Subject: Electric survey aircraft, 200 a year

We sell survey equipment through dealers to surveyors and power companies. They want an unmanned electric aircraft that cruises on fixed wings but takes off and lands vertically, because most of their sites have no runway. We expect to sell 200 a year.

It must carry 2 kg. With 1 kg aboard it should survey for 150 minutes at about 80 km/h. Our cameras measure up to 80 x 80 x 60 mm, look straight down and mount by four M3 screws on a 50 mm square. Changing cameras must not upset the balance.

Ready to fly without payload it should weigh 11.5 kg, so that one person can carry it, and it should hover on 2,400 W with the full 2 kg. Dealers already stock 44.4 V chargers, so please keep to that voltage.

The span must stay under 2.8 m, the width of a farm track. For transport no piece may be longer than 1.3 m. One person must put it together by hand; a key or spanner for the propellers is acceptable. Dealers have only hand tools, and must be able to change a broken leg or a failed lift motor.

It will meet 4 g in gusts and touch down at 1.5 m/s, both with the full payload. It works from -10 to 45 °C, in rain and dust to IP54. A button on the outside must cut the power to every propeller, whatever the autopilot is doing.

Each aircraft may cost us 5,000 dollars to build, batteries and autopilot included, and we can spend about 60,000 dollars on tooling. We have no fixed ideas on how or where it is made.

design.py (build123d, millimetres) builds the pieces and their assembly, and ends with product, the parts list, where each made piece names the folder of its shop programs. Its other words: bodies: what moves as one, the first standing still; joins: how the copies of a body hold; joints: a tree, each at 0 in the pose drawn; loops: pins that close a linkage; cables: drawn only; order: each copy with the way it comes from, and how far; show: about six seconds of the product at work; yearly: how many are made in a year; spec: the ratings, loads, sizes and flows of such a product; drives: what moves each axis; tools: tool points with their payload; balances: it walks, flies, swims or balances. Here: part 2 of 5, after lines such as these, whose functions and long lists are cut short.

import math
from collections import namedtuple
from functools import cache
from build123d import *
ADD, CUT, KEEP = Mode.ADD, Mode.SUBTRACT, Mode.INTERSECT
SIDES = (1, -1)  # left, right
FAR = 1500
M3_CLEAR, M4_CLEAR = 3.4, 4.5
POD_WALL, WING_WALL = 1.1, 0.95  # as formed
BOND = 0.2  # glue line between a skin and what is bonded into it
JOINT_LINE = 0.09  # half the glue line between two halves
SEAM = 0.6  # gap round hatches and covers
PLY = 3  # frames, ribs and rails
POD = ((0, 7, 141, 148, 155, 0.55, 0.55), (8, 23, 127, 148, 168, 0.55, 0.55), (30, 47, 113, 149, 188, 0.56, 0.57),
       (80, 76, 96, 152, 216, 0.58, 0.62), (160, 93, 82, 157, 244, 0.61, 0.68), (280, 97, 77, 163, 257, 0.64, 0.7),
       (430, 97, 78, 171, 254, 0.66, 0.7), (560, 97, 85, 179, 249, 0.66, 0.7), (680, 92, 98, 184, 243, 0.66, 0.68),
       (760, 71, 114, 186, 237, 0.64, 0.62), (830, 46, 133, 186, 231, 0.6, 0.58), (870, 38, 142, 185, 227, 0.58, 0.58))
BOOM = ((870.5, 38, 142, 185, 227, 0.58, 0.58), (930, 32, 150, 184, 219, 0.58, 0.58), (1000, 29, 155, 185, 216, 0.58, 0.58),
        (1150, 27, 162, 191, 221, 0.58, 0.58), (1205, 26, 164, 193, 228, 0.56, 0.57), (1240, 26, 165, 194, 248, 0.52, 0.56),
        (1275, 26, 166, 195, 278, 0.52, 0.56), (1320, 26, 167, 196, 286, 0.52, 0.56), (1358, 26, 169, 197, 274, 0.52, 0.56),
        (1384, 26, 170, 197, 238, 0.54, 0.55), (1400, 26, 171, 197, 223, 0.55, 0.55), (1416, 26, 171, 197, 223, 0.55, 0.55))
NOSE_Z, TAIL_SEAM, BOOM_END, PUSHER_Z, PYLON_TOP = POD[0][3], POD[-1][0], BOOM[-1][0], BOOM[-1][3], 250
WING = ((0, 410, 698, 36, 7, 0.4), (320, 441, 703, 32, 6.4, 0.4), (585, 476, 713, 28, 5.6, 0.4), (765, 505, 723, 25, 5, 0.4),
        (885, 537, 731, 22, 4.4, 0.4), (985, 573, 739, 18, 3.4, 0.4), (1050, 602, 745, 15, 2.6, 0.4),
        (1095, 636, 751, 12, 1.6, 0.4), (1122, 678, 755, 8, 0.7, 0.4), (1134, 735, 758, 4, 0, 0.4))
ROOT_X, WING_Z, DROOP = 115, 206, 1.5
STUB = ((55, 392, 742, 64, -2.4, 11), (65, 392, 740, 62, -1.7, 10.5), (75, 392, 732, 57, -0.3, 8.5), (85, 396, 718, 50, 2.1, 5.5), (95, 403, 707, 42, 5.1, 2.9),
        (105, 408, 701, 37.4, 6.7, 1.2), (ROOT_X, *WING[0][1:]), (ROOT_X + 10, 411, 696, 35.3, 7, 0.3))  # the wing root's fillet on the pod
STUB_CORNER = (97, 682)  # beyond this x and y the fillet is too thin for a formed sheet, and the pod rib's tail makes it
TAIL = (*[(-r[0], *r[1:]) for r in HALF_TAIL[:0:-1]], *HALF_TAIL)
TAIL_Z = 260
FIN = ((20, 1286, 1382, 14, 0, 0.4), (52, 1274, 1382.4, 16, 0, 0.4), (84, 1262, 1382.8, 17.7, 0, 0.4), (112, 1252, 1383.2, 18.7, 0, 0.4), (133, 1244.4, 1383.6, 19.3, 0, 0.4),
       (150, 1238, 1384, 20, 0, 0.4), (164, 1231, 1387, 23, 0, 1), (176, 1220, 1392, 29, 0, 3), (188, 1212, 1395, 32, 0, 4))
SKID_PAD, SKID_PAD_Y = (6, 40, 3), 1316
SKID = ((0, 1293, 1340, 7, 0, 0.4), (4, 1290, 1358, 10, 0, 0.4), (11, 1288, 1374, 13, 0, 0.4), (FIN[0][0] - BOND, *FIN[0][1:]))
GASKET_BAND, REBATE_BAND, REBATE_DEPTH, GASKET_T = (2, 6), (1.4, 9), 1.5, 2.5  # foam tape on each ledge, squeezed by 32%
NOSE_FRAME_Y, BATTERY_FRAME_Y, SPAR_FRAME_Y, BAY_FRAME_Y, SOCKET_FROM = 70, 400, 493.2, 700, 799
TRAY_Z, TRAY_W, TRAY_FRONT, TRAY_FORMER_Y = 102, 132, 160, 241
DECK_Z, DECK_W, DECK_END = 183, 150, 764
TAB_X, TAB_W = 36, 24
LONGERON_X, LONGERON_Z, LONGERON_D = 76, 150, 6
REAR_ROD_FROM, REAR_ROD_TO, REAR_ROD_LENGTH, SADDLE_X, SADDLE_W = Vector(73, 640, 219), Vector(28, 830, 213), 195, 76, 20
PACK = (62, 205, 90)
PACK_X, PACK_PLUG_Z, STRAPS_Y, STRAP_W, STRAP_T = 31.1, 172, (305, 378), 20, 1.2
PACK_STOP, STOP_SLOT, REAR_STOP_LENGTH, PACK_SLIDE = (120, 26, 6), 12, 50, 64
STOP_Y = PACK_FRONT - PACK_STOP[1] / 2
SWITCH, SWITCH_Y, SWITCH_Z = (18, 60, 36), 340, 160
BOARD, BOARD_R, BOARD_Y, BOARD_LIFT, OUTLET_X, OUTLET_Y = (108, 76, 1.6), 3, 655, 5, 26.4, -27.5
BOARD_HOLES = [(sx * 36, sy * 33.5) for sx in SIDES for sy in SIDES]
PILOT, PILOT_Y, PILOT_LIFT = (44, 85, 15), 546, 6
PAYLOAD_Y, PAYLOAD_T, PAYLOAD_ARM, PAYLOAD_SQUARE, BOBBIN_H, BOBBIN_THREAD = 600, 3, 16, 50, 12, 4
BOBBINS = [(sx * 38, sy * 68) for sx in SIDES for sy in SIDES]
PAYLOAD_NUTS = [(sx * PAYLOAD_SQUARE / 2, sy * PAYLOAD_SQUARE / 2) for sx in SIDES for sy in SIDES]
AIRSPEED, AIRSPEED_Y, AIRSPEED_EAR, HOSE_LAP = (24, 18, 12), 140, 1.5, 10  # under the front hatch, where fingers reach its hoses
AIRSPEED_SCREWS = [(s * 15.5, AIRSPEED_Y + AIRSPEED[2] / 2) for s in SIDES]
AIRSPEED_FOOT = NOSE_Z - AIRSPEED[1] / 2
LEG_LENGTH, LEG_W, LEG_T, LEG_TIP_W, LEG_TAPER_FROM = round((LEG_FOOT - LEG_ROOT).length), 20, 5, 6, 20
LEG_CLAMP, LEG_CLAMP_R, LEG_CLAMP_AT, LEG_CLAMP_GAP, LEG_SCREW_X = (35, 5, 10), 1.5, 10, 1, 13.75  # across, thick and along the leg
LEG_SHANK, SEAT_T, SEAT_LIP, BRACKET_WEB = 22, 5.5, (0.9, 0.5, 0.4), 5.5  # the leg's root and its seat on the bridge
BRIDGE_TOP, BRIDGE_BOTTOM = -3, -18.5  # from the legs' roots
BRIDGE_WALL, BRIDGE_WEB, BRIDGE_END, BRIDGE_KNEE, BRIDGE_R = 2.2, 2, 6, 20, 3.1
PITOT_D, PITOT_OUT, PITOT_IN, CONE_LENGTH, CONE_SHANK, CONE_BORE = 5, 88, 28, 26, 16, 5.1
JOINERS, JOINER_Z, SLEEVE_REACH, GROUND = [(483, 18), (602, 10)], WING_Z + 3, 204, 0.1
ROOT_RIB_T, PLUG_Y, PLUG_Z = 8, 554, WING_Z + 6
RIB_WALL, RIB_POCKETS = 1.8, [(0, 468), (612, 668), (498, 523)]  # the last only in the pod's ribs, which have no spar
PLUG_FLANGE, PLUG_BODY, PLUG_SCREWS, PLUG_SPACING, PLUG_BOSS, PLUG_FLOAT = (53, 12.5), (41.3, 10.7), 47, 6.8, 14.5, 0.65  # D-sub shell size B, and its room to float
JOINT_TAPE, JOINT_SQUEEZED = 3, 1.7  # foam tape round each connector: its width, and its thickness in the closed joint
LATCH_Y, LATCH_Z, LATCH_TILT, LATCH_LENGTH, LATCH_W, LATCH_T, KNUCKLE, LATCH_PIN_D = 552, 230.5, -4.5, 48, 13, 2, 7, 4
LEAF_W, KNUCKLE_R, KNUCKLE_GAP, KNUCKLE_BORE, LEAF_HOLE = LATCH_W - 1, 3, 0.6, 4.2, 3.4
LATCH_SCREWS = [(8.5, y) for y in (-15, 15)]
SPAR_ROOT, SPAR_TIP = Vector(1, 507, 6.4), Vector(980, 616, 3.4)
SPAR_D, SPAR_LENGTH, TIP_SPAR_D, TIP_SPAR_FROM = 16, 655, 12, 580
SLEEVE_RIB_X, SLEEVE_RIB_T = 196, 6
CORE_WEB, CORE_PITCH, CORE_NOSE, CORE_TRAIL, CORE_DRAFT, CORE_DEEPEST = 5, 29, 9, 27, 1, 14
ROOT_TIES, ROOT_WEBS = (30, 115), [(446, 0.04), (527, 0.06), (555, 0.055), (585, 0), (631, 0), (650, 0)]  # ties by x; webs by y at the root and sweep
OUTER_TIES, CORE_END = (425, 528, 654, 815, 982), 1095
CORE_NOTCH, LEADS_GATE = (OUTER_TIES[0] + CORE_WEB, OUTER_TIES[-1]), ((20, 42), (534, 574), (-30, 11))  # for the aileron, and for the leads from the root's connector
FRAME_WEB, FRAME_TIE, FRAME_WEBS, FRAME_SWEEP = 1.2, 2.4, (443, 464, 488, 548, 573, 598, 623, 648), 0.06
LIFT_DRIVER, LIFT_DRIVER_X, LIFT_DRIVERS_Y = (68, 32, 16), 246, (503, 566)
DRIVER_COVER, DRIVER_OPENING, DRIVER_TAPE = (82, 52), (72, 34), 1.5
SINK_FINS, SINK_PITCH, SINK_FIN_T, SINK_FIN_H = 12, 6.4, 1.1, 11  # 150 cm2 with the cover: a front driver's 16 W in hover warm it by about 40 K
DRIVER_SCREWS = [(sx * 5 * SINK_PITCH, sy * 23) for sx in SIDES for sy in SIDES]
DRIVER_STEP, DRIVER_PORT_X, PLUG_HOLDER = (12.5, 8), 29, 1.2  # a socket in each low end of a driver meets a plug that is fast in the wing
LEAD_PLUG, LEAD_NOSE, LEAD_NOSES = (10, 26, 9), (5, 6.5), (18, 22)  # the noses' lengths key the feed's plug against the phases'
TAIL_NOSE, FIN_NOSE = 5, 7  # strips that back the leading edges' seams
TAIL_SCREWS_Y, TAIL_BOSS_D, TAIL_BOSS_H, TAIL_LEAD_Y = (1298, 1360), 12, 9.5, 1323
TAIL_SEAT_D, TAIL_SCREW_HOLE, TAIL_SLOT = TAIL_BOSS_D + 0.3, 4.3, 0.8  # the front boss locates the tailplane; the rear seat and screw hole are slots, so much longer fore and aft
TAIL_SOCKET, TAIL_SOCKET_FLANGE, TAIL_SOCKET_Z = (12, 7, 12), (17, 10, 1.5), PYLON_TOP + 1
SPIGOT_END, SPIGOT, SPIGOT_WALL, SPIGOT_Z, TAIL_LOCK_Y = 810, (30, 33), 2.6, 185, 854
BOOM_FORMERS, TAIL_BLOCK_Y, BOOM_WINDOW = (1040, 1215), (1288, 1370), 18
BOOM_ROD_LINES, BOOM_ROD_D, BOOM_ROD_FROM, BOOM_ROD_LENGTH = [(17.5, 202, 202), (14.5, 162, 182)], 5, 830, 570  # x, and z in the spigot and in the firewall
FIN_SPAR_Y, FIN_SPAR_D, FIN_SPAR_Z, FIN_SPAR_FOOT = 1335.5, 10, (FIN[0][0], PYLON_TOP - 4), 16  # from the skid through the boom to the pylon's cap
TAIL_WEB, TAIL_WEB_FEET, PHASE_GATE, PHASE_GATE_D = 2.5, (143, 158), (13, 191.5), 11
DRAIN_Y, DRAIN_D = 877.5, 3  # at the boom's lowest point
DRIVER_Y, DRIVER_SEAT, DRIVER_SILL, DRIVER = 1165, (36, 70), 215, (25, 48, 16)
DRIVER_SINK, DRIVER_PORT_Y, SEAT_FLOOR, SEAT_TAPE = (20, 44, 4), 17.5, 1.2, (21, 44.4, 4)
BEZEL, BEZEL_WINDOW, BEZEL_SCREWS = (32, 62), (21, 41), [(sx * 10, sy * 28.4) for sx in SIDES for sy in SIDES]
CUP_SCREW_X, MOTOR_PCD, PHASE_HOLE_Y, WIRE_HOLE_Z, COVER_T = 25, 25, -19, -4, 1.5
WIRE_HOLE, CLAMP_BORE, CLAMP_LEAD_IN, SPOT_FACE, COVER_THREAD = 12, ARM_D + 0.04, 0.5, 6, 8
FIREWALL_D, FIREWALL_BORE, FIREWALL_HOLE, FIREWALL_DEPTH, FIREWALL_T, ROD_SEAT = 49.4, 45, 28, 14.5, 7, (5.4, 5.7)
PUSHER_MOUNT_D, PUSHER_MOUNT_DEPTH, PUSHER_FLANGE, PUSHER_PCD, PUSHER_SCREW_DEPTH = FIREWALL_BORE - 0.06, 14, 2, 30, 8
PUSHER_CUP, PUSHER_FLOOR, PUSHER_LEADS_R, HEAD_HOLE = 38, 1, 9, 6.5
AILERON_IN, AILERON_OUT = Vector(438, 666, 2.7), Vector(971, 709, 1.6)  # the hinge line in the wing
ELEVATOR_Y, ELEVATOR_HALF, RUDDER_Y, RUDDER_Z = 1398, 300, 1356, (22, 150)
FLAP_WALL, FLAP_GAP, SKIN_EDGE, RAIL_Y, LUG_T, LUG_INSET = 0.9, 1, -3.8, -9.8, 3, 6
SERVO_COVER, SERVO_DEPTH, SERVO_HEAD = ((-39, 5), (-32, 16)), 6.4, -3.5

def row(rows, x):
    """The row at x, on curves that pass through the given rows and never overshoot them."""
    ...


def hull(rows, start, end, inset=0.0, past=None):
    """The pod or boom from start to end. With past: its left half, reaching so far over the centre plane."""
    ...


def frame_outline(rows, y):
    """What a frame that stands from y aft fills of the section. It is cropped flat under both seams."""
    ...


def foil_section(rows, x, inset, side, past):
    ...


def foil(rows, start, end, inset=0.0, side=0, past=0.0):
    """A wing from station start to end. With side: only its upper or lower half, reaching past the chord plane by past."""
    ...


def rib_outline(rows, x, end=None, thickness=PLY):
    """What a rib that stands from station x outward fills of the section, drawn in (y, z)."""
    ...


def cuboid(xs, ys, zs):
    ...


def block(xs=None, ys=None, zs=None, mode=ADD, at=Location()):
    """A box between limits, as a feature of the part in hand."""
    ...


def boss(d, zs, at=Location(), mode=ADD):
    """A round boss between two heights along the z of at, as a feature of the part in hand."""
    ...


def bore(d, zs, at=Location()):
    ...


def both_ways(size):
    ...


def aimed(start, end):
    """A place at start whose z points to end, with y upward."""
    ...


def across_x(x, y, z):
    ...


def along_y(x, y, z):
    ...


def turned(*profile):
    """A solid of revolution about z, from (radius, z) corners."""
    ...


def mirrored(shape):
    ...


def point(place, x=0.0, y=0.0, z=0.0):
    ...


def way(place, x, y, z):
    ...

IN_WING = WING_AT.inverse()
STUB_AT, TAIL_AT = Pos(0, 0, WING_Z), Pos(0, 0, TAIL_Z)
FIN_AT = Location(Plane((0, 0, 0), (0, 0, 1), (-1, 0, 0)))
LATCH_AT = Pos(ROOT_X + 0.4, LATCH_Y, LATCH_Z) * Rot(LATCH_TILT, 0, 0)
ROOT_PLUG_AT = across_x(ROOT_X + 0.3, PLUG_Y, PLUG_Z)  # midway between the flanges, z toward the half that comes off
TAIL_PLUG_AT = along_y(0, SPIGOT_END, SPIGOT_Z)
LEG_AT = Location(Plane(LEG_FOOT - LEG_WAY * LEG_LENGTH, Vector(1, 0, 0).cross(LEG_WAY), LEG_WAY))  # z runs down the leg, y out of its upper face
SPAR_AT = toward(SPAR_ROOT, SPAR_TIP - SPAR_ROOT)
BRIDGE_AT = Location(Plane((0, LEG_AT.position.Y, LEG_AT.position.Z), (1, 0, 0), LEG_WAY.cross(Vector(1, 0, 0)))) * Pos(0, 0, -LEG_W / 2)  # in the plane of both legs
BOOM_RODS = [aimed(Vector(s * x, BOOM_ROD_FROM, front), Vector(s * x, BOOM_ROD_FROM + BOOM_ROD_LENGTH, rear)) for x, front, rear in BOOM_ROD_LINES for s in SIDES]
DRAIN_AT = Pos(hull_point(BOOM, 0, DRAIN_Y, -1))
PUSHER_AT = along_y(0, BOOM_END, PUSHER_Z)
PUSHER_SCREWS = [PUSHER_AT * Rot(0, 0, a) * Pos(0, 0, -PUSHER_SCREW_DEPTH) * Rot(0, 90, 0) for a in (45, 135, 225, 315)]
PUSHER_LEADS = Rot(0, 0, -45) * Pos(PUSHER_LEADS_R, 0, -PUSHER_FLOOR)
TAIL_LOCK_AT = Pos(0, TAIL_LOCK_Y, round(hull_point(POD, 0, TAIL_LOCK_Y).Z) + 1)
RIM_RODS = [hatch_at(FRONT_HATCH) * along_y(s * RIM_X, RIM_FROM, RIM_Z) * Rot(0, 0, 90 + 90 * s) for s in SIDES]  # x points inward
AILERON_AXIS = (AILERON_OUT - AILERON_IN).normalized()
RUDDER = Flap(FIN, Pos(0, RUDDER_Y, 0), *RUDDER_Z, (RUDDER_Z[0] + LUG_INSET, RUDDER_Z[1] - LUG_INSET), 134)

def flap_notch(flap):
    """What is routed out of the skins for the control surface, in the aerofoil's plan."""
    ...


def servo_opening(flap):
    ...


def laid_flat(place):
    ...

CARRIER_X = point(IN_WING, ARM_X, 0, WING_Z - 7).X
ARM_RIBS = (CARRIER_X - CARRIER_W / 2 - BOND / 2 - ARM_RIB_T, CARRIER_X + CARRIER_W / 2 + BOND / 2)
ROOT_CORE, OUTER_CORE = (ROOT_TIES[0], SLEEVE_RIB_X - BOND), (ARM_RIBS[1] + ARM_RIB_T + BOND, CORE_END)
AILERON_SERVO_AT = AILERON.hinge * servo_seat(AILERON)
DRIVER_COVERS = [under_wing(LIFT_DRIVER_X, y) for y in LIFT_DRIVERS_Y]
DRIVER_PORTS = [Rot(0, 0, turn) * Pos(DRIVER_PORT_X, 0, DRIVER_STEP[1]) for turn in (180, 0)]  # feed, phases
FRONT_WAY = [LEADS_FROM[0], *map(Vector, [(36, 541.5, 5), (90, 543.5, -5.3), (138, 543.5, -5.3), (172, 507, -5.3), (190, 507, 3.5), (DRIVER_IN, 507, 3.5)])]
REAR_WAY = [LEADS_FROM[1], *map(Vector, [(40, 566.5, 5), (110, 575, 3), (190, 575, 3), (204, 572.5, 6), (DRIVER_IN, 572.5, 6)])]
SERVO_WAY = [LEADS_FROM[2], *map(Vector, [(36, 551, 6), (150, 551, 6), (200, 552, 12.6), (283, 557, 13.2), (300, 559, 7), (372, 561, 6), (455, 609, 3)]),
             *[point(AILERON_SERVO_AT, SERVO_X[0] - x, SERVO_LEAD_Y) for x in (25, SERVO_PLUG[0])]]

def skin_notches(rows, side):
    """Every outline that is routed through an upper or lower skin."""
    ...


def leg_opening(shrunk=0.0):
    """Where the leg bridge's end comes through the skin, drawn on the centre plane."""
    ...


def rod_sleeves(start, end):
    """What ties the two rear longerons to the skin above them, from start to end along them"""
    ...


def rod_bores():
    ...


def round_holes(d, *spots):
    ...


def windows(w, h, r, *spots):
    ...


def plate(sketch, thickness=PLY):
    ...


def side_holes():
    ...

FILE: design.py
def make_battery_frame():  # the packs slide through it
    with BuildSketch() as sketch:
        add(frame_outline(POD, BATTERY_FRAME_Y))
        windows(TRAY_W + 1.4, 98, 0.5, (0, TRAY_Z + 49))
        windows(84, 26, 12, (0, 221))
        round_holes(24, *[(s * 98, WING_Z + 4) for s in SIDES])
        rims = [Axis(rod).intersect(Plane.XZ.offset(-BATTERY_FRAME_Y - PLY / 2)) for rod in RIM_RODS]
        round_holes(LONGERON_D + 0.6, *[(p.X, p.Z) for p in rims])
        side_holes()
    return plate(sketch)


def make_spar_frame():  # backs the packs' rear stop and the main sleeve
    with BuildSketch() as sketch:
        add(frame_outline(POD, SPAR_FRAME_Y))
        windows(300, 100, 1, (0, JOINER_Z + 56))
        windows(TAB_W + 0.2, PLY + 0.2, 0.2, *[(s * TAB_X, z + PLY / 2) for s in SIDES for z in (TRAY_Z, DECK_Z)])
        windows(44, 56, 10, (32, 144), (-32, 144))
        side_holes()
    return plate(sketch)


def make_bay_frame():
    with BuildSketch() as sketch:
        add(frame_outline(POD, BAY_FRAME_Y))
        windows(300, 100, 1, (0, DECK_Z + 50))
        windows(96, 48, 20, (0, 146))
        round_holes(LONGERON_D + 0.2, *[(s * LONGERON_X, LONGERON_Z) for s in SIDES])
    return plate(sketch)


def make_sleeve_saddle():
    """Hangs the spar frame, and with it the packs and the deck, on the main sleeve"""
    y, d = JOINERS[0]
    with BuildPart() as part:
        boss(d + 6, both_ways(SADDLE_W), across_x(0, 0, 0))
        block(both_ways(SADDLE_W), (0, SPAR_FRAME_Y - y), (-d / 2 - 3, 6))
        block(None, (SPAR_FRAME_Y - y - 0.1, FAR), None, CUT)
        bore(d + 2.3, both_ways(2 * SADDLE_W), across_x(0, 0, 0))
        block(None, (0, FAR), both_ways(7.5), CUT)  # open where the sleeve lies against the frame
    return part.part


def make_switch_bracket():
    """Sits on the left longeron and is bonded to the skin"""
    with BuildPart() as part:
        block((LONGERON_X - SWITCH[0] / 2, 100), (SWITCH_Y - 20, SWITCH_Y + 20), (SWITCH_Z - 2, SWITCH_Z))
        block((LONGERON_X + 18, 100), (SWITCH_Y - 20, SWITCH_Y + 20), (SWITCH_Z - 2, SWITCH_Z + 8))
        for y in (SWITCH_Y - 20, SWITCH_Y + 14):
            block((LONGERON_X - 5, LONGERON_X + 5), (y, y + 6), (LONGERON_Z, SWITCH_Z))
        bore(LONGERON_D + 0.2, both_ways(60), along_y(LONGERON_X, SWITCH_Y, LONGERON_Z))
        add(hull(POD, SWITCH_Y - 30, SWITCH_Y + 30, POD_WALL + BOND), mode=KEEP)
    return part.part


def make_battery_tray():
    with BuildSketch() as sketch:
        with Locations((0, (TRAY_FRONT + SPAR_FRAME_Y) / 2)):
            RectangleRounded(TRAY_W, SPAR_FRAME_Y - TRAY_FRONT, 4)
        with Locations([(s * TAB_X, SPAR_FRAME_Y) for s in SIDES]):
            Rectangle(TAB_W, 2 * PLY)
        windows(10, STRAP_W + 2, 0.5, *[(s * (PACK_X + PACK[0] / 2 + 5), y) for s in SIDES for y in STRAPS_Y])
        windows(36, 60, 10, *[(s * 29, y) for s in SIDES for y in (205, 280, 355, 445)])
        windows(TAB_W + 0.2, PLY + 0.2, 0.2, *[(s * TAB_X, TRAY_FORMER_Y + PLY / 2) for s in SIDES])
        round_holes(5.5, (0, STOP_Y))
    return plate(sketch)


def make_tray_former():  # stands under the packs' front ends, and passes their weight to the pod's sides
    with BuildSketch() as sketch:
        add(frame_outline(POD, TRAY_FORMER_Y))
        windows(300, 200, 1, (0, LONGERON_Z + 90))
        windows(TRAY_W + 1.4, 98, 0.5, (0, TRAY_Z + 49))
        with Locations([(s * TAB_X, TRAY_Z) for s in SIDES]):
            Rectangle(TAB_W, 2 * PLY - 0.4)
    return plate(sketch)


def make_rear_stop():  # butts on the spar frame, and places the packs for the aircraft's balance
    with BuildSketch() as sketch:
        RectangleRounded(PACK_STOP[0], REAR_STOP_LENGTH, 3)
        windows(44, REAR_STOP_LENGTH - 14, 5, (28, 0), (-28, 0))
    return plate(sketch, PACK_STOP[2])


def make_battery_stop():  # is set against the packs, and comes off so that they slide out
    with BuildSketch() as sketch:
        RectangleRounded(*PACK_STOP[:2], 3)
        SlotOverall(STOP_SLOT, M4_CLEAR, rotation=90, mode=CUT)
        windows(36, 12, 5, (32, 0), (-32, 0))
    return plate(sketch, PACK_STOP[2])


def make_avionics_deck():
    front = SPAR_FRAME_Y + PLY
    with BuildSketch() as sketch:
        with Locations((0, (front + BAY_FRAME_Y + PLY) / 2)):
            RectangleRounded(DECK_W, BAY_FRAME_Y + PLY - front, 4)
        with Locations((0, DECK_END - 40)):
            RectangleRounded(60, 80, 8)
        with Locations([(s * TAB_X, front) for s in SIDES]):
            Rectangle(TAB_W, 2 * PLY)
        round_holes(3.4, *[(x, y + BOARD_Y) for x, y in BOARD_HOLES], *[(x, y + PAYLOAD_Y) for x, y in BOBBINS])
        windows(48, 52, 8, (0, BOARD_Y))
        windows(40, 14, 6, (0, 603))
        windows(40, 48, 8, (0, PILOT_Y))
    return plate(sketch)


def make_payload_plate():
    """A frame with an arm to each damper. It bears 2 kg at 10 g with about 130 MPa, and comes out through the window"""
    with BuildSketch() as sketch:
        RectangleRounded(PAYLOAD_SQUARE + PAYLOAD_ARM, PAYLOAD_SQUARE + PAYLOAD_ARM, PAYLOAD_ARM / 2 - 2)
        for nut_at, damper_at in zip(PAYLOAD_NUTS, BOBBINS):
            SlotCenterPoint((Vector(nut_at) + Vector(damper_at)) / 2, damper_at, PAYLOAD_ARM)
        fillet([v for v in sketch.vertices() if abs(abs(v.Y) - (PAYLOAD_SQUARE + PAYLOAD_ARM) / 2) < 0.01], 12)
        windows(PAYLOAD_SQUARE - PAYLOAD_ARM, PAYLOAD_SQUARE - PAYLOAD_ARM + 6, 10, (0, 0))
        round_holes(M3_CLEAR, *BOBBINS)
        round_holes(4.2, *PAYLOAD_NUTS)  # M3 clinch nuts: the payload is screwed on through the window
    return plate(sketch, PAYLOAD_T)


def by_leg(along, out, height=None):
    """A place on the bridge, so far down the left leg and out of its middle; without out, the one at that height."""
    at = BRIDGE_AT.inverse() * LEG_AT
    if out is None:
        out = (height - point(at, 0, 0, along).Y) / way(at, 0, 1, 0).Y
    return Vector(*tuple(point(at, 0, out, along))[:2])


def both_halves(*corners):
    """The outline whose left half has these corners."""
    return Polygon(*[(-p.X, p.Y) for p in corners], *[(p.X, p.Y) for p in corners[::-1]], align=None)


def twin_corners(sketch, *corners):
    return [v for v in sketch.vertices() if any((Vector(abs(v.X), v.Y) - p).length < 0.01 for p in corners)]


def bridge_outline():
    """A beam with a seat for each leg. A lip keeps the bracket on the seat's outer end."""
    seat, under, (ramp, rise, land) = -LEG_T / 2, -LEG_T / 2 - SEAT_T, SEAT_LIP
    shoulder, lip = LEG_CLAMP_AT - LEG_CLAMP[2] / 2 - BRIDGE_R - 0.1, LEG_CLAMP_AT + LEG_CLAMP[2] / 2 + 2 * ramp
    knee, armpit, toe = by_leg(-LEG_SHANK, None, BRIDGE_TOP), by_leg(shoulder, under), by_leg(lip - ramp, under)
    with BuildSketch() as sketch:
        both_halves(knee, by_leg(-LEG_SHANK, seat), by_leg(lip + land, seat), by_leg(lip + land, under - rise), by_leg(lip, under - rise), toe, armpit, by_leg(shoulder, None, BRIDGE_BOTTOM))
        fillet(twin_corners(sketch, knee), BRIDGE_KNEE)
        fillet(twin_corners(sketch, armpit, toe), BRIDGE_R)
    return sketch.sketch


def bridge_pocket():
    inner, chord = BRIDGE_WALL - LEG_SHANK, -LEG_T / 2 - 1.5 * BRIDGE_WALL
    knee, *corners = by_leg(inner, None, BRIDGE_TOP - BRIDGE_WALL), by_leg(inner, chord), by_leg(-BRIDGE_END, chord), by_leg(-BRIDGE_END, None, BRIDGE_BOTTOM + BRIDGE_WALL)
    with BuildSketch() as sketch:
        both_halves(knee, *corners)
        fillet(twin_corners(sketch, knee), BRIDGE_KNEE + BRIDGE_WALL)
        fillet(twin_corners(sketch, *corners), BRIDGE_R)
    return sketch.sketch


def make_leg_bridge():
    """An I-beam that takes both legs' bending, so that little of it reaches the nylon. Its ends stand out of the pod."""
    with BuildPart() as part:
        extrude(bridge_outline(), amount=LEG_W, dir=(0, 0, 1))
        for z in (0, (LEG_W + BRIDGE_WEB) / 2):
            extrude(Pos(0, 0, z) * bridge_pocket(), amount=(LEG_W - BRIDGE_WEB) / 2, dir=(0, 0, 1), mode=CUT)
    return part.part


BRACKET_TOP, BRACKET_FLOOR, BRACKET_SLOT = LEG_T / 2 - LEG_CLAMP_GAP, -LEG_T / 2 - SEAT_T, LEG_W + 0.2
LEG_SCREWS = [along_y(s * LEG_SCREW_X, LEG_T / 2 + LEG_CLAMP[1], 0) for s in SIDES]


def make_leg_bracket():
    """Passes under the bridge's end, and its cheeks flank the leg."""
    with BuildPart() as part:
        block(both_ways(LEG_CLAMP[0]), (BRACKET_FLOOR - BRACKET_WEB, BRACKET_TOP), both_ways(LEG_CLAMP[2]))
        block(both_ways(BRACKET_SLOT), (BRACKET_FLOOR, FAR), None, CUT)
        for place in LEG_SCREWS:
            bore(4, (-30, 0), place)
    return part.part


def make_leg_clamp():
    """Is drawn down on the leg by a screw at each side, so that the leg has no hole. The leg bends over its round edge."""
    across, thick, along = LEG_CLAMP
    with BuildPart() as part:
        with BuildSketch(Plane.YZ):
            with Locations(((LEG_T + thick) / 2, 0)):
                RectangleRounded(thick, along, LEG_CLAMP_R)
        extrude(amount=across / 2, both=True)
        for place in LEG_SCREWS:
            bore(M4_CLEAR, (-thick, 0), place)
    return part.part


def make_leg_frame():
    """The belly's hard point. The leg bridge is seated in it from below, and its walls flank and stop the legs' roots; a post carries the airspeed sensor"""
    front, rear, depth = TRAY_FRONT - 48, TRAY_FRONT + 8, POD_WALL + BOND
    mouth = by_leg(LEG_CLAMP_AT, LEG_T / 2)
    with BuildSketch() as slot:
        both_halves(by_leg(-LEG_SHANK, None, BRIDGE_TOP), by_leg(-LEG_SHANK, LEG_T / 2), mouth, Vector(mouth.X, -60))
        fillet(slot.vertices().group_by(Axis.Y)[-2], BRIDGE_KNEE)
        offset(amount=0.15, kind=Kind.INTERSECTION)
    with BuildSketch() as walls:
        offset(slot.sketch, 2)
        windows(56, 30, 6, (0, BRIDGE_BOTTOM + 17))
    with BuildPart() as rim:
        extrude(leg_opening(0.3), amount=ROOT_X, both=True)
        add(hull(POD, front, rear), mode=KEEP)
        block(None, (BRIDGE_BOTTOM + 2, FAR), None, KEEP, BRIDGE_AT)
        block(both_ways(70), mode=CUT)
    with BuildPart() as part:
        block(None, (front, rear), (0, LONGERON_Z + 7))
        add(hull(POD, front - 2, rear + 2, depth + 1.5), mode=CUT)
        block(None, (TRAY_FRONT + 1, TRAY_FRONT + 3), (0, TRAY_Z))
        block(both_ways(TRAY_W + 10), (TRAY_FRONT - 2, rear), (TRAY_Z - 2, TRAY_Z))
        extrude(BRIDGE_AT * Pos(0, 0, -2.5) * walls.sketch, amount=LEG_W + 5, dir=way(BRIDGE_AT, 0, 0, 1))
        for s in SIDES:
            block((s * (LONGERON_X - 8), s * 100), (TRAY_FRONT - 4, TRAY_FRONT - 1), (0, LONGERON_Z + 6))
            block((s * (LONGERON_X - 5), s * 100), (TRAY_FRONT - 2, rear), (LONGERON_Z - 5, LONGERON_Z + 5))
            bore(LONGERON_D + 0.2, (0, 10), along_y(s * LONGERON_X, TRAY_FRONT, LONGERON_Z))
        block(both_ways(16), (TRAY_FRONT - 2, TRAY_FRONT - 0.4), (TRAY_Z - 1, AIRSPEED_FOOT))
        with BuildSketch(Plane.YZ):
            Polygon((AIRSPEED_Y + 2, AIRSPEED_FOOT - 1), (TRAY_FRONT - 3, TRAY_Z + 3), (TRAY_FRONT - 1, TRAY_Z + 3), (TRAY_FRONT - 1, AIRSPEED_FOOT - 1), align=None)
        extrude(amount=0.6, both=True)
        block(both_ways(38), (AIRSPEED_Y + 1, TRAY_FRONT - 0.4), (AIRSPEED_FOOT - 1.6, AIRSPEED_FOOT))
        for x, y in AIRSPEED_SCREWS:
            boss(5.5, (AIRSPEED_FOOT - 6.5, AIRSPEED_FOOT), Pos(x, y))
            bore(1.7, (AIRSPEED_FOOT - 7, AIRSPEED_FOOT), Pos(x, y))
        add(hull(POD, front - 12, rear + 4, depth), mode=KEEP)
        add(rim.part)
        extrude(BRIDGE_AT * Pos(0, 0, -0.15) * slot.sketch, amount=LEG_W + 0.3, dir=way(BRIDGE_AT, 0, 0, 1), mode=CUT)
    return part.part


def make_nose_block():
    with BuildPart() as part:
        add(hull(POD, 2, CONE_SHANK - 2, POD_WALL + BOND))
        add(hull(POD, 6, CONE_SHANK, POD_WALL + BOND + 1.6), mode=CUT)
        boss(11.5, (4, CONE_SHANK - 2), along_y(0, 0, NOSE_Z))
        bore(7.7, (0, 20), along_y(0, 0, NOSE_Z))
    return part.part

def cone_outline():
    """(radius, z) from the shank's end to the tip; z points forward from the nose."""
    return [(3.45, -CONE_SHANK), (3.75, 0.3 - CONE_SHANK), (3.75, 0.1), (7, 0.1), (7, 0.6), (4.5, 5), (3.4, CONE_LENGTH)]


def make_pitot_cone():
    return turned((CONE_BORE / 2, -CONE_SHANK), *cone_outline(), (CONE_BORE / 2, CONE_LENGTH))


def tube(d, inside, length):
    with BuildPart() as part:
        with BuildSketch():
            Circle(d / 2)
            if inside:
                Circle(inside / 2, mode=CUT)
        extrude(amount=length)
    return part.part


def plug_seat(at):
    """Cuts the seat of a D-sub connector into the part in hand; the z of at points from the seam into the part."""
    block(*[both_ways(size + 2 * PLUG_FLOAT) for size in PLUG_FLANGE], (-2, PLUG_SPACING / 2 + 1), CUT, at)
    block(*[both_ways(size + 2 * PLUG_FLOAT) for size in PLUG_BODY], (0, 20), CUT, at)
    for s in SIDES:
        bore(1.7, (0, PLUG_BOSS - 1), at * Pos(s * PLUG_SCREWS / 2, 0, 0))


def tape_ring(w, h, band, thickness):
    """Foam tape round an opening."""
    with BuildSketch() as sketch:
        RectangleRounded(w + 2 * band, h + 2 * band, band + 1)
        windows(w, h, 1, (0, 0))
    return plate(sketch, thickness)


ROOT_GAP, ROOT_TAPE = 0.7, [size + 2 * PLUG_FLOAT + 1 for size in PLUG_FLANGE]
ROOT_REBATE = Pos(0, 0, ROOT_GAP - 0.3 - JOINT_SQUEEZED)


def root_rib(body, at, inward):
    """A root rib, on the pod's (-1) or the wing's (1) side of the seam, with the latch's pad and the connector's seat"""
    face = ROOT_X + (inward > 0) * ROOT_GAP
    hollow = Pos(face + inward * RIB_WALL, 0, WING_Z) * Solid.extrude(Face(foil_section(WING, 0, POD_WALL + BOND + RIB_WALL, 0, 0)), (inward * 20, 0, 0))
    with BuildPart() as part:
        add(body)
        for ys in RIB_POCKETS[:2 if inward > 0 else 3]:
            add(at * (hollow & cuboid(None, ys, None)), mode=CUT)
        block((inward * 0.4, inward * (LATCH_W - 1)), both_ways(LATCH_LENGTH - 1), (-9, 0), at=at * LATCH_AT)
        block((face + inward * 4, face + inward * PLUG_BOSS), (PLUG_Y - 28, PLUG_Y + 28), (PLUG_Z - 7.5, PLUG_Z + 9), at=at)
        block((face, face - inward * 20), None, None, CUT, at)
        plug_seat(at * ROOT_PLUG_AT * Rot(0, 90 - 90 * inward, 0))
        for y, d in JOINERS:
            bore(d + (2.3 if inward > 0 else 2.2), (-30, 30), at * across_x(ROOT_X, y, JOINER_Z))
        for x, y in LATCH_SCREWS:
            bore(2.3, (-8.5, 0), at * LATCH_AT * Pos(inward * x, y))
        if inward > 0:
            bore(SPAR_D + 0.2, (-5, 20), SPAR_AT)
        else:
            block(*[both_ways(size + 2 * JOINT_TAPE + 0.6) for size in ROOT_TAPE], (0, 3), CUT, ROOT_PLUG_AT * ROOT_REBATE)
    return part.part


@cache
def make_left_pod_rib():
    section = Face(foil_section(WING, 0, POD_WALL + 0.15, 0, 0))
    body = Pos(ROOT_X - ROOT_RIB_T, 0, WING_Z) * Solid.extrude(section, (ROOT_RIB_T + 1, 0, 0))
    x, y = (v + BOND / 2 for v in STUB_CORNER)
    tail = (STUB_AT * foil(STUB, STUB[0][0], ROOT_X + 1)) & cuboid((x, FAR), (y, FAR), None)
    return root_rib((body & cuboid(None, (0, y + 1), None)) + tail, Location(), -1)


def make_right_pod_rib():
    return mirrored(make_left_pod_rib())


def leaf_plan():
    """Two knuckles with lead-ins, which pass between the other leaf's."""
    pitch, edge, tip, gap = LATCH_LENGTH / 4, KNUCKLE / 2 + 1.7, -KNUCKLE / 2, KNUCKLE_GAP / 2
    with BuildSketch() as sketch:
        with Locations(((edge + LEAF_W) / 2, 0)):
            Rectangle(LEAF_W - edge, LATCH_LENGTH)
        for start, end in ((-2 * pitch, -pitch - gap), (gap, pitch - gap)):
            with Locations(((edge + tip) / 2, (start + end) / 2)):
                Rectangle(edge - tip, end - start)
        fillet([v for v in sketch.vertices() if abs(v.X - edge) < 0.01 and abs(v.Y) < LATCH_LENGTH / 2 - 1], 1.6)
        chamfer(sketch.vertices().group_by(Axis.X)[0], 1)
    return sketch.sketch


def make_latch_leaf():
    """The pin's axis lies over y; the second leaf is the same piece turned round."""
    with BuildPart() as part:
        with BuildSketch(Plane.XZ):
            RectangleRounded(KNUCKLE, 2 * KNUCKLE, KNUCKLE_R)
            Rectangle(LEAF_W, LATCH_T, align=(Align.MIN, Align.MIN))
        extrude(amount=LATCH_LENGTH, both=True)
        extrude(leaf_plan(), amount=KNUCKLE + 1, mode=KEEP)
        for x, y in LATCH_SCREWS:
            bore(LEAF_HOLE, (0, LATCH_T), Pos(x, y))
        bore(KNUCKLE_BORE, both_ways(60), along_y(0, 0, KNUCKLE / 2))
    return part.part


def oval(grown, ys):
    """The tail joint's keyed spigot."""
    with BuildPart() as part:
        with BuildSketch(Plane(along_y(0, ys[0], SPIGOT_Z))):
            Ellipse(SPIGOT[0] + grown, SPIGOT[1] + grown)
        extrude(amount=ys[1] - ys[0])
    return part.part


TAIL_REBATE = BOOM[0][0] - JOINT_SQUEEZED


def make_tail_socket():
    """Takes the boom's spigot and the rear longerons, which carry the skid's load on past the centre hatch's end"""
    depth, floor = POD_WALL + BOND, SPIGOT_END - 0.1
    with BuildPart() as part:
        add(hull(POD, SOCKET_FROM, floor, depth))
        add(hull(POD, SOCKET_FROM - 1, floor - 2, depth + 1.8), mode=CUT)
        add(hull(POD, TAIL_SEAM - 11, TAIL_SEAM, depth))
        add(oval(2.3, (floor - 1, TAIL_SEAM - 1)))
        block(both_ways(57), (floor - PLUG_BOSS, floor - 1), (SPIGOT_Z - 9, SPIGOT_Z + 9))
        boss(10.6, (-14, 0), TAIL_LOCK_AT)
        add(rod_sleeves(REAR_ROD_LENGTH - 33, REAR_ROD_LENGTH + 2))
        rod_bores()
        add(oval(0.15, (floor, TAIL_SEAM + 1)), mode=CUT)
        add(oval(JOINT_TAPE + 1.4, (TAIL_REBATE, TAIL_SEAM + 1)), mode=CUT)
        plug_seat(TAIL_PLUG_AT * Rot(0, 180, 0))
        bore(4.3, (-20, 1), TAIL_LOCK_AT)
    return part.part


def make_tail_gasket():
    return oval(JOINT_TAPE + 1, (TAIL_REBATE, TAIL_REBATE + GASKET_T)) - oval(1, (TAIL_REBATE - 1, TAIL_SEAM + 3))


# ---------------------------------------------------------------- tail boom and fin
def boom_and_fin(inset=0.0, past=0.0, over=0.0):
    """The left half's two bodies; over carries them on past their open ends."""
    return hull(BOOM, BOOM[0][0] - over, BOOM_END + over, inset, past), FIN_AT * foil(FIN, FIN[0][0] - over, FIN[-1][0], inset, -1, past and past + 0.5)


def boom_notches(side):
    """What is routed through a boom half, in the fin's plan."""
    with BuildSketch() as sketch:
        add(flap_notch(RUDDER))
        with Locations((DRIVER_SILL + 15, DRIVER_Y)):
            RectangleRounded(30, DRIVER_SEAT[1], 3.5)
        if side > 0:
            add(servo_opening(RUDDER))
    return sketch.sketch


@cache
def boom_shell():
    with BuildPart() as part:
        for body in boom_and_fin():
            add(body)
        block((JOINT_LINE, FAR), None, (0, PYLON_TOP), KEEP)
        for room in boom_and_fin(POD_WALL, 1.5, 1):
            add(room, mode=CUT)
    return part.part


def boom_skin(side):
    with BuildPart() as part:
        add(boom_shell())
        extrude(FIN_AT * boom_notches(side), amount=40, both=True, mode=CUT)
        for place in PUSHER_SCREWS:
            bore(HEAD_HOLE, (20, 30), place)
        bore(DRAIN_D, (-2, 6), DRAIN_AT)
    return part.part


def make_left_boom_half():
    return boom_skin(1)


def make_right_boom_half():
    return mirrored(boom_skin(-1))


def rod_holes():
    for rod in BOOM_RODS:
        bore(BOOM_ROD_D + 0.2, (0, BOOM_ROD_LENGTH), rod)


def rod_spots(y):
    """Where the boom's longerons cross the section at y, as (x, z)."""
    return [(p.X, p.Z) for p in (point(rod, 0, 0, y - BOOM_ROD_FROM) for rod in BOOM_RODS)]


def make_tail_spigot():  # the boom's longerons begin inside it
    depth, start, top = POD_WALL + BOND, BOOM[0][0], SPIGOT_Z + SPIGOT[1]
    with BuildPart() as room:
        add(oval(-SPIGOT_WALL, (SPIGOT_END + 2.5, start + 7)))
        add(hull(BOOM, start + 5, start + 36, depth + 1.6))
        for rod in BOOM_RODS:
            boss(BOOM_ROD_D + 3, (-2, 80), rod, CUT)
            block((0, -2 * rod.position.X), both_ways(2), (-2, 80), CUT, rod)
    with BuildPart() as part:
        add(oval(0, (SPIGOT_END + 0.1, start + 1)))
        chamfer(part.edges().group_by(Axis.Y)[0], 0.8)
        add(hull(BOOM, start, start + 30, depth))
        add(room.part, mode=CUT)
        block(both_ways(55), (SPIGOT_END + 2, SPIGOT_END + PLUG_BOSS), (SPIGOT_Z - 8.5, SPIGOT_Z + 8.5))
        boss(10, (top - 16.5, top - 0.6), Pos(0, TAIL_LOCK_Y))
        rod_holes()
        plug_seat(TAIL_PLUG_AT)
        bore(5, (top - 6.5, top + 1), Pos(0, TAIL_LOCK_Y))
        bore(4.3, (top - 15, top), Pos(0, TAIL_LOCK_Y))
        bore(DRAIN_D, (-2, 6), DRAIN_AT)
    return part.part


def boom_former(y):
    with BuildSketch() as sketch:
        add(frame_outline(BOOM, y))
        round_holes(BOOM_ROD_D + 0.3, *rod_spots(y + PLY / 2))
        windows(BOOM_WINDOW, 38, 8, (0, row(BOOM, y)[3]))
    return plate(sketch)


def make_front_former():
    return boom_former(BOOM_FORMERS[0])


def make_rear_former():
    return boom_former(BOOM_FORMERS[1])


DRIVER_TOP = DRIVER_SILL + 13
BEZEL_AT = Pos(0, DRIVER_Y + 2, DRIVER_TOP)
TAPE_SET = DRIVER_TAPE * 2 / 3
PUSHER_DRIVER_AT = BEZEL_AT * Pos(0, 0, -TAPE_SET - DRIVER[2])
PUSHER_PORTS = [Rot(0, 0, turn) * Pos(DRIVER_PORT_Y, 0) * Rot(180, 0, 0) for turn in (-90, 90)]  # feed, phases


def make_driver_seat():
    """The raised flat on the boom that holds the pusher's driver, fins to the air. The driver's two plugs are bonded under its floor, and shut it."""
    (w, length), (plug_x, plug_y, plug_z) = DRIVER_SEAT, LEAD_PLUG
    with BuildPart() as part:
        with BuildSketch(Plane.XY.offset(DRIVER_SILL + BOND)):
            with Locations((0, DRIVER_Y)):
                RectangleRounded(w, length - 4, 5)
        with BuildSketch(Plane(BEZEL_AT)):
            RectangleRounded(*BEZEL, 3)
        loft()
        add(hull(BOOM, DRIVER_Y - length / 2 + BOND, DRIVER_Y + length / 2 - BOND) & cuboid(None, None, (DRIVER_SILL + 3.6, FAR)))
        block(*[both_ways(size + 3.6) for size in DRIVER[:2]], (-SEAT_FLOOR, 6), at=PUSHER_DRIVER_AT)
        block(*[both_ways(size + 0.4) for size in DRIVER[:2]], (0, FAR), CUT, PUSHER_DRIVER_AT)
        block(*[both_ways(size + 2 * SEAT_TAPE[2] + 0.4) for size in SEAT_TAPE[:2]], (-TAPE_SET, 1), CUT, BEZEL_AT)
        for port, nose in zip(PUSHER_PORTS, LEAD_NOSES):
            at = PUSHER_DRIVER_AT * port
            block((-plug_x / 2 - 0.1 - PLUG_HOLDER, plug_x / 2), both_ways(plug_y + 0.2 + 2 * PLUG_HOLDER), (0, SEAT_FLOOR + plug_z - 2), at=at)
            block((-plug_x / 2 - 0.1, plug_x), both_ways(plug_y + 0.2), (SEAT_FLOOR, 20), CUT, at)
            block(both_ways(LEAD_NOSE[0] + 0.4), both_ways(nose + 0.4), (-1, 2), CUT, at)
        for x, y in BEZEL_SCREWS:
            bore(1.7, (-6, 0), BEZEL_AT * Pos(x, y))
    return part.part


def make_driver_bezel():
    """Holds the pusher's driver down in its seat, and squeezes the gasket that lies over the gap round it."""
    with BuildSketch() as sketch:
        RectangleRounded(*BEZEL, 3)
        windows(*BEZEL_WINDOW, 1.5, (0, 0))
        round_holes(2.4, *BEZEL_SCREWS)
    return plate(sketch, COVER_T)


def hole_and_slot(d):
    """In plan, at the tailplane's two screws: a round hole in front, and a slot of the same width behind."""
    front, rear = TAIL_SCREWS_Y
    with BuildSketch() as sketch:
        with Locations((0, front)):
            Circle(d / 2)
        with Locations((0, rear)):
            SlotCenterToCenter(TAIL_SLOT, d, rotation=90)
    return sketch.sketch


def make_tail_block():
    """Caps the pylon, beds the tailplane and takes its two screws. Its middle web passes the fin spar's load to the longerons and skins."""
    depth, (front, rear), seat = POD_WALL + BOND, TAIL_BLOCK_Y, TAIL_Z - TAIL_BOSS_H
    spar_at, socket_at = Pos(0, FIN_SPAR_Y), Pos(0, TAIL_LEAD_Y, TAIL_SOCKET_Z)
    webs = [(front, front + TAIL_WEB), [FIN_SPAR_Y + y for y in both_ways(TAIL_WEB)], (rear - TAIL_WEB, rear)]
    with BuildPart() as cap:
        add(hull(BOOM, 1230, 1390))
        block(None, None, (PYLON_TOP + BOND, TAIL_Z + 4), KEEP)
        add(TAIL_AT * foil(TAIL, -40, 40, side=-1, past=20).moved(Pos(0, -0.4, -0.3)), mode=CUT)
    with BuildPart() as feet:
        for ys, z in zip(webs, TAIL_WEB_FEET):
            block(None, ys, (z, FIN[-1][0]))
        add(FIN_AT * foil(FIN, TAIL_WEB_FEET[0] - 5, FIN[-1][0] - 4, depth + 0.05), mode=KEEP)
    with BuildPart() as part:
        for ys in webs:
            block(None, ys, (0, PYLON_TOP))
        block(None, (1250, rear + 4), (FIN_SPAR_Z[1], PYLON_TOP + 0.6))
        add(hull(BOOM, 1245, rear + 8, depth), mode=KEEP)
        add(cap.part)
        add(feet.part)
        add(hull(BOOM, 1252, front - 1, depth + 2) & cuboid(None, None, (PUSHER_Z, PYLON_TOP + 0.4)), mode=CUT)
        boss(FIN_SPAR_D + 2.4, (TAIL_WEB_FEET[1], FIN_SPAR_Z[1] + 1), spar_at)
        bore(FIN_SPAR_D + 0.2, FIN_SPAR_Z, spar_at)
        for y in (front, rear - TAIL_WEB):
            with BuildSketch(Plane(along_y(0, y - 1, PUSHER_Z))):
                SlotOverall(42, BOOM_WINDOW, rotation=90)
            extrude(amount=TAIL_WEB + 2, mode=CUT)
        bore(PHASE_GATE_D, both_ways(2 * TAIL_WEB), along_y(PHASE_GATE[0], FIN_SPAR_Y, PHASE_GATE[1]))
        rod_holes()
        for y in TAIL_SCREWS_Y:
            boss(14, (seat - 10, PYLON_TOP - 1), Pos(0, y))
            bore(5, (seat - 6, seat), Pos(0, y))
            bore(TAIL_SCREW_HOLE, (seat - 11, seat), Pos(0, y))
        extrude(Pos(0, 0, seat) * hole_and_slot(TAIL_SEAT_D), amount=TAIL_BOSS_H, mode=CUT)
        for w, length, h in (TAIL_SOCKET, TAIL_SOCKET_FLANGE):
            block(both_ways(w + 0.4), both_ways(length + 0.4), (-h - 0.1, 10), CUT, socket_at)
    return part.part


def nose_line(rows, start, end, depth):
    """Corners, in plan, of a line that follows the leading edge so far behind it."""
    return [(x, row(rows, x)[1] + depth) for x in (start, *[r[0] for r in rows if start < r[0] < end], end)]


def make_fin_skid():
    """Its stem runs up inside the fin's leading edge, and backs that seam. The fin spar stands in a fork at its rear, and its hollow drains the fin."""
    foot, fork, top, rear = FIN[0][0] + 6, FIN[0][0] + FIN_SPAR_FOOT, RUDDER_Z[1], RUDDER_Y + RAIL_Y - BOND
    tine, sump = FIN_SPAR_Y - FIN_SPAR_D, SKID_PAD[2] + 5
    with BuildPart() as part:
        add(foil(FIN, SKID[-1][0] - 1, top, POD_WALL + BOND))
        with BuildSketch():
            Polygon((0, 0), (top + 1, 0), *nose_line(FIN, foot, top + 1, POD_WALL + FIN_NOSE)[::-1], (foot, tine), (fork, tine), (fork, rear - 1.5), (foot, rear - 1.5), (foot, rear), (0, rear), align=None)
        extrude(amount=20, both=True, mode=KEEP)
        add(foil(SKID, SKID_PAD[2], SKID[-1][0]))
        bore(FIN_SPAR_D + 0.2, FIN_SPAR_Z, across_x(0, FIN_SPAR_Y, 0))
        block(FIN_SPAR_Z, [FIN_SPAR_Y + y for y in both_ways(0.7 * FIN_SPAR_D)], None, CUT)
        block((sump, foot), (tine - 25, tine - 2), both_ways(6.5), CUT)
        bore(2, both_ways(20), Pos(sump + 1, tine - 14))
    return part.part


def firewall_outline():
    """(radius, z) from the front face to the rear one."""
    r, front = FIREWALL_D / 2, -FIREWALL_DEPTH - FIREWALL_T
    return [(r - 0.4, front), (r, front + 0.4), (r, 0.1)]


def firewall_seat():
    r = FIREWALL_BORE / 2
    return [(r + 0.4, 0.1), (r, -0.3), (r, -FIREWALL_DEPTH), (FIREWALL_HOLE / 2, -FIREWALL_DEPTH)]


FIREWALL_FRONT = -FIREWALL_DEPTH - FIREWALL_T
FIREWALL_SEATS = [(x, PUSHER_Z - z) for x, z in rod_spots(BOOM_END + FIREWALL_FRONT + ROD_SEAT[1] / 2)]


def make_firewall():
    """Bonded to the boom's longerons and skins. The pusher mount's screws bear on it, not on the skins"""
    with BuildPart() as part:
        add(turned((FIREWALL_HOLE / 2, FIREWALL_FRONT), *firewall_outline(), *firewall_seat()))
        for x, y in FIREWALL_SEATS:
            bore(ROD_SEAT[0], (0, ROD_SEAT[1]), Pos(x, y, FIREWALL_FRONT))
        for place in PUSHER_SCREWS:
            bore(M3_CLEAR, (20, 30), PUSHER_AT.inverse() * place)
    return part.part


def pusher_mount_outline():
    r, flange = PUSHER_MOUNT_D / 2, BOOM[-1][1]
    return [(r - 0.5, -PUSHER_MOUNT_DEPTH), (r, 0.5 - PUSHER_MOUNT_DEPTH), (r, 0.1), (flange, 0.1), (flange, PUSHER_FLANGE - 0.5), (flange - 0.5, PUSHER_FLANGE)]


def make_pusher_mount():
    r, cup = PUSHER_MOUNT_D / 2, PUSHER_CUP / 2
    with BuildPart() as part:
        add(turned((0, -PUSHER_FLOOR), (cup, -PUSHER_FLOOR), (cup, -PUSHER_MOUNT_DEPTH), *pusher_mount_outline(), (0, PUSHER_FLANGE)))
        with PolarLocations(PUSHER_PCD / 2, 4):
            Hole(M4_CLEAR / 2)
        bore(WIRE_HOLE, (0, PUSHER_FLOOR + PUSHER_FLANGE), PUSHER_LEADS)
        for place in PUSHER_SCREWS:
            bore(3, (r - 5, r + 1), PUSHER_AT.inverse() * place)
    return part.part


# ---------------------------------------------------------------- wing and tailplane
def skin_body(rows, side, inset=0.0, past=0.0, over=0.0):
    half = foil(rows, -over if rows is WING else 0, rows[-1][0] - inset, inset, side, past)
    return half if rows is WING else half + half.mirror(Plane.YZ)


@cache
def skin(rows_name, side):
    rows = {"wing": WING, "tail": TAIL}[rows_name]
    with BuildPart() as part:
        add(skin_body(rows, side))
        add(skin_body(rows, side, WING_WALL, 2, 1), mode=CUT)
        block(zs=(-side * FAR, side * JOINT_LINE), mode=CUT)
        extrude(skin_notches(rows, side), amount=40, both=True, mode=CUT)
    return part.part


def make_left_upper_skin():
    return skin("wing", 1)


def make_left_lower_skin():
    return skin("wing", -1)


def make_right_upper_skin():
    return mirrored(skin("wing", 1))


def make_right_lower_skin():
    return mirrored(skin("wing", -1))


def make_tailplane_upper_skin():
    return skin("tail", 1)


def make_tailplane_lower_skin():
    return skin("tail", -1)


@cache
def make_left_root_rib():
    return root_rib(foil(WING, -1, ROOT_RIB_T, WING_WALL + BOND) & cuboid(None, (0, WING[0][2] - 16), None), IN_WING, 1)


def make_right_root_rib():
    return mirrored(make_left_root_rib())


def spar_point(x):
    return SPAR_ROOT + (SPAR_TIP - SPAR_ROOT) * ((x - SPAR_ROOT.X) / (SPAR_TIP.X - SPAR_ROOT.X))


def sleeve_point(x, y):
    return point(IN_WING, ROOT_X + x, y, JOINER_Z)


def make_sleeve_rib():  # passes the joiners' load to the spar
    x = SLEEVE_RIB_X + SLEEVE_RIB_T / 2
    spar = spar_point(x)
    with BuildSketch() as sketch:
        add(rib_outline(WING, SLEEVE_RIB_X, None, SLEEVE_RIB_T))
        round_holes(SPAR_D + 0.9, (spar.Y, spar.Z))
        for y, d in JOINERS:
            round_holes(d + 2.5, (y, sleeve_point(x, y).Z))
        windows(42, 17, 8, (spar.Y + 36, 6))
        windows(14, 8, 3.5, (FRONT_WAY[-1].Y, FRONT_WAY[-1].Z))
        round_holes(14, (row(WING, x)[1] + 24, 3))
    return plate(sketch, SLEEVE_RIB_T)


def core_trail(x):
    """Where a core ends: at the tails of the aileron's hinge lugs, or where the wing grows too thin for it."""
    rail = AILERON_IN.Y + (x - AILERON_IN.X) * AILERON_AXIS.Y / AILERON_AXIS.X + (RAIL_Y - 1) / AILERON_AXIS.X - BOND
    return rail if CORE_NOTCH[0] < x < CORE_NOTCH[1] else row(WING, x)[2] - CORE_TRAIL


def flanks(y, gap, web):
    """The two webs that have such a gap between them."""
    return [y - (gap + web) / 2, y + (gap + web) / 2]


def cells(bays, webs, web, nose):
    """The hollows, in plan, between the spanwise webs of each bay. webs gives their y at any x."""
    with BuildSketch() as sketch:
        for start, end in bays:
            spots = [start + (end - start) * k / 16 for k in range(17)]
            edges = [(x, row(WING, x)[1] + nose, [0, *sorted(webs(x)), FAR], core_trail(x) - web) for x in spots]
            for k in range(len(edges[0][2]) - 1):
                lane = [(x, max(ys[k] + web / 2, lead), min(ys[k + 1] - web / 2, trail)) for x, lead, ys, trail in edges]
                lane = [(x, front, rear) for x, front, rear in lane if rear - front > 6.5]
                if len(lane) > 2:
                    (x0, front0, rear0), (x1, front1, rear1) = lane[0], lane[-1]
                    Polygon((x0, front0), (x1, front1), (x1, rear1), (x0, rear0), align=None)
        fillet(sketch.vertices(), web / 2)
    return sketch.sketch


def core_blank(start, end):
    """What fills the wing from start to end, back to the core's rear edge."""
    steps = [x + side for x in CORE_NOTCH if start < x < end for side in (-0.5, 0.5)]
    with BuildPart() as part:
        add(foil(WING, start, end, WING_WALL + BOND))
        with BuildSketch():
            Polygon((start - 1, 0), (end + 1, 0), *[(x, core_trail(x)) for x in (end + 1, *steps[::-1], start - 1)], align=None)
        extrude(amount=30, both=True, mode=KEEP)
    return part.part


def groove(start, end, d):
    """Room for a tube or for leads, open downward so that a core is laid over them."""
    with BuildPart() as part:
        with BuildSketch(Plane(aimed(start, end))):
            with Locations((0, -15)):
                SlotCenterToCenter(30, d, rotation=90)
        extrude(amount=(end - start).length)
    return part.part


def lead_grooves(corners, d):
    return [groove(a - (b - a).normalized() * 2, b + (b - a).normalized() * 2, d + 0.2 * k) for k, (a, b) in enumerate(zip(corners, corners[1:]))]


def root_grooves():
    return [groove(spar_point(10), spar_point(SLEEVE_RIB_X + 5), SPAR_D + 2 * BOND), *[groove(sleeve_point(10, y), sleeve_point(SLEEVE_RIB_X + 5, y), d + 2.8) for y, d in JOINERS],
            cuboid(*LEADS_GATE), *lead_grooves(FRONT_WAY[2:5], 13), *lead_grooves(REAR_WAY[1:4], 13), *lead_grooves(SERVO_WAY[1:3], 4)]


def outer_grooves():
    step = OUTER_TIES[2] - 0.5
    return [groove(spar_point(CARRIER_X), spar_point(step), SPAR_D + 2 * BOND), groove(spar_point(step - 5), spar_point(SPAR_TIP.X + 1), TIP_SPAR_D - GROUND + 2 * BOND), *lead_grooves(SERVO_WAY[5:], 4),
            laid_flat(AILERON_SERVO_AT) * cuboid(*[(low - 4, high + 4) for low, high in SERVO_COVER], both_ways(60))]


def core_hollows(ties, webs):
    """The cells between the webs. The mould's upper half forms them, so they widen upward."""
    with BuildPart() as part:
        extrude(Pos(0, 0, -CORE_DEEPEST) * cells([(a + CORE_WEB + 0.2, b - 0.2) for a, b in zip(ties, ties[1:])], webs, CORE_WEB + 0.4, CORE_NOSE), amount=3 * CORE_DEEPEST, dir=(0, 0, 1), taper=-CORE_DRAFT)
    return part.solids()


def wing_core(start, end, hollows, grooves):
    """A lattice of rigid foam, bonded to both skins and the spar."""
    with BuildPart() as part:
        block((start - 1, end + 1), None, (1 - CORE_DEEPEST, 2 * CORE_DEEPEST - 1))
        add(hollows, mode=CUT)
        add(grooves, mode=CUT)
        add(core_blank(start, end), mode=KEEP)
    return part.part


def root_hollows():
    def webs(x):
        return [*[y + sweep * x for y, sweep in ROOT_WEBS], *flanks(spar_point(x).Y, SPAR_D - 2, CORE_WEB), *[v for y, d in JOINERS for v in flanks(y, d + 0.5, CORE_WEB)]]

    return core_hollows((*ROOT_TIES, SLEEVE_RIB_X + 4), webs)


def outer_hollows():
    def webs(x):
        front, rear = flanks(spar_point(x).Y, (SPAR_D if x <= OUTER_TIES[2] else TIP_SPAR_D) - 2, CORE_WEB)
        return [y + side * k * CORE_PITCH for y, side in ((front, -1), (rear, 1)) for k in range(5)]

    return core_hollows((OUTER_CORE[0], *OUTER_TIES, CORE_END - CORE_WEB), webs)


@cache
def make_left_root_core():
    return wing_core(*ROOT_CORE, root_hollows(), root_grooves())


@cache
def make_left_outer_core():
    return wing_core(*OUTER_CORE, outer_hollows(), outer_grooves())


def make_right_root_core():
    return mirrored(make_left_root_core())

def make_right_outer_core():
    return mirrored(make_left_outer_core())


@cache
def make_left_driver_frame():
    """The core of the bay that holds the wing's two lift drivers, with the ledges for their covers and the holders for their plugs. Its webs butt on the ribs at both ends"""
    start, end, tie = SLEEVE_RIB_X + SLEEVE_RIB_T, ARM_RIBS[0], LIFT_DRIVER_X
    floor, (plug_x, plug_y, plug_z) = COVER_T + TAPE_SET, [size + 0.2 for size in LEAD_PLUG]
    ports = [cover * Pos(0, 0, COVER_T) * port for cover in DRIVER_COVERS for port in DRIVER_PORTS]
    hollows = cells([(start - 2, tie - FRAME_TIE / 2), (tie + FRAME_TIE / 2, end + 2)],
                    lambda x: [*[y + FRAME_SWEEP * x for y in FRAME_WEBS], *flanks(spar_point(x).Y, SPAR_D + 0.6, FRAME_WEB)], FRAME_WEB, 5)
    with BuildPart() as room:
        extrude(hollows, amount=26, both=True)
        boss(SPAR_D + 3.4, both_ways(12), Pos(spar_point(tie) - SPAR_ROOT) * SPAR_AT, CUT)
        for cover in DRIVER_COVERS:
            block(both_ways(DRIVER_COVER[0] + 7), both_ways(DRIVER_COVER[1] + 9), (-5, floor + 1.3), CUT, cover)
            for x, y in DRIVER_SCREWS:
                boss(6, (0, 7.3), cover * Pos(x, y), CUT)
        for port in ports:
            xs = (-plug_x / 2 - PLUG_HOLDER, plug_x / 2)
            block(xs, both_ways(plug_y + 2 * PLUG_HOLDER), (2, plug_z + 0.5), CUT, port)
            block(xs, both_ways(DRIVER_COVER[1]), (plug_z, plug_z + PLUG_HOLDER), CUT, port)
        for cover in DRIVER_COVERS:
            block(*[both_ways(size + SEAM) for size in DRIVER_COVER], (-5, COVER_T + 0.05), at=cover)
            block(*[both_ways(size + 2 * JOINT_TAPE + 1) for size in DRIVER_OPENING], (0, floor), at=cover)
            block(*map(both_ways, DRIVER_OPENING), (0, COVER_T + DRIVER_STEP[1] + 2), at=cover)
            block(both_ways(2 * (DRIVER_PORT_X - PLUG_HOLDER) - plug_x), both_ways(DRIVER_OPENING[1]), (0, COVER_T + LIFT_DRIVER[2] + 0.7), at=cover)
            for x, y in DRIVER_SCREWS:
                boss(1.7, (0, 6.8), cover * Pos(x, y))
        for port in ports:
            block((-plug_x / 2, DRIVER_OPENING[0] / 2 - DRIVER_PORT_X), both_ways(plug_y), (0, plug_z), at=port)
        boss(SPAR_D + 0.2, (180, 320), SPAR_AT)
        boss(JOINERS[0][1] + 3, (0, SLEEVE_REACH + 2.5), IN_WING * across_x(ROOT_X, JOINERS[0][0], JOINER_Z))
        boss(6, [tie - SERVO_WAY[3].X + x for x in both_ways(10)], aimed(*SERVO_WAY[3:5]))
    with BuildPart() as part:
        add(core_blank(start, end))
        add(room.part, mode=CUT)
    return part.part


def make_right_driver_frame():
    return mirrored(make_left_driver_frame())


def sink_section():
    """The extrusion, drawn in (x, z): a flat base, and fins that run with the wind."""
    with BuildSketch() as sketch:
        Rectangle(DRIVER_COVER[0], COVER_T, align=(Align.CENTER, Align.MIN))
        with GridLocations(SINK_PITCH, 0, SINK_FINS, 1):
            Rectangle(SINK_FIN_T, SINK_FIN_H, align=(Align.CENTER, Align.MAX))
    return sketch.sketch


def cover_plan():
    with BuildSketch() as sketch:
        RectangleRounded(*DRIVER_COVER, 3)
    return sketch.sketch
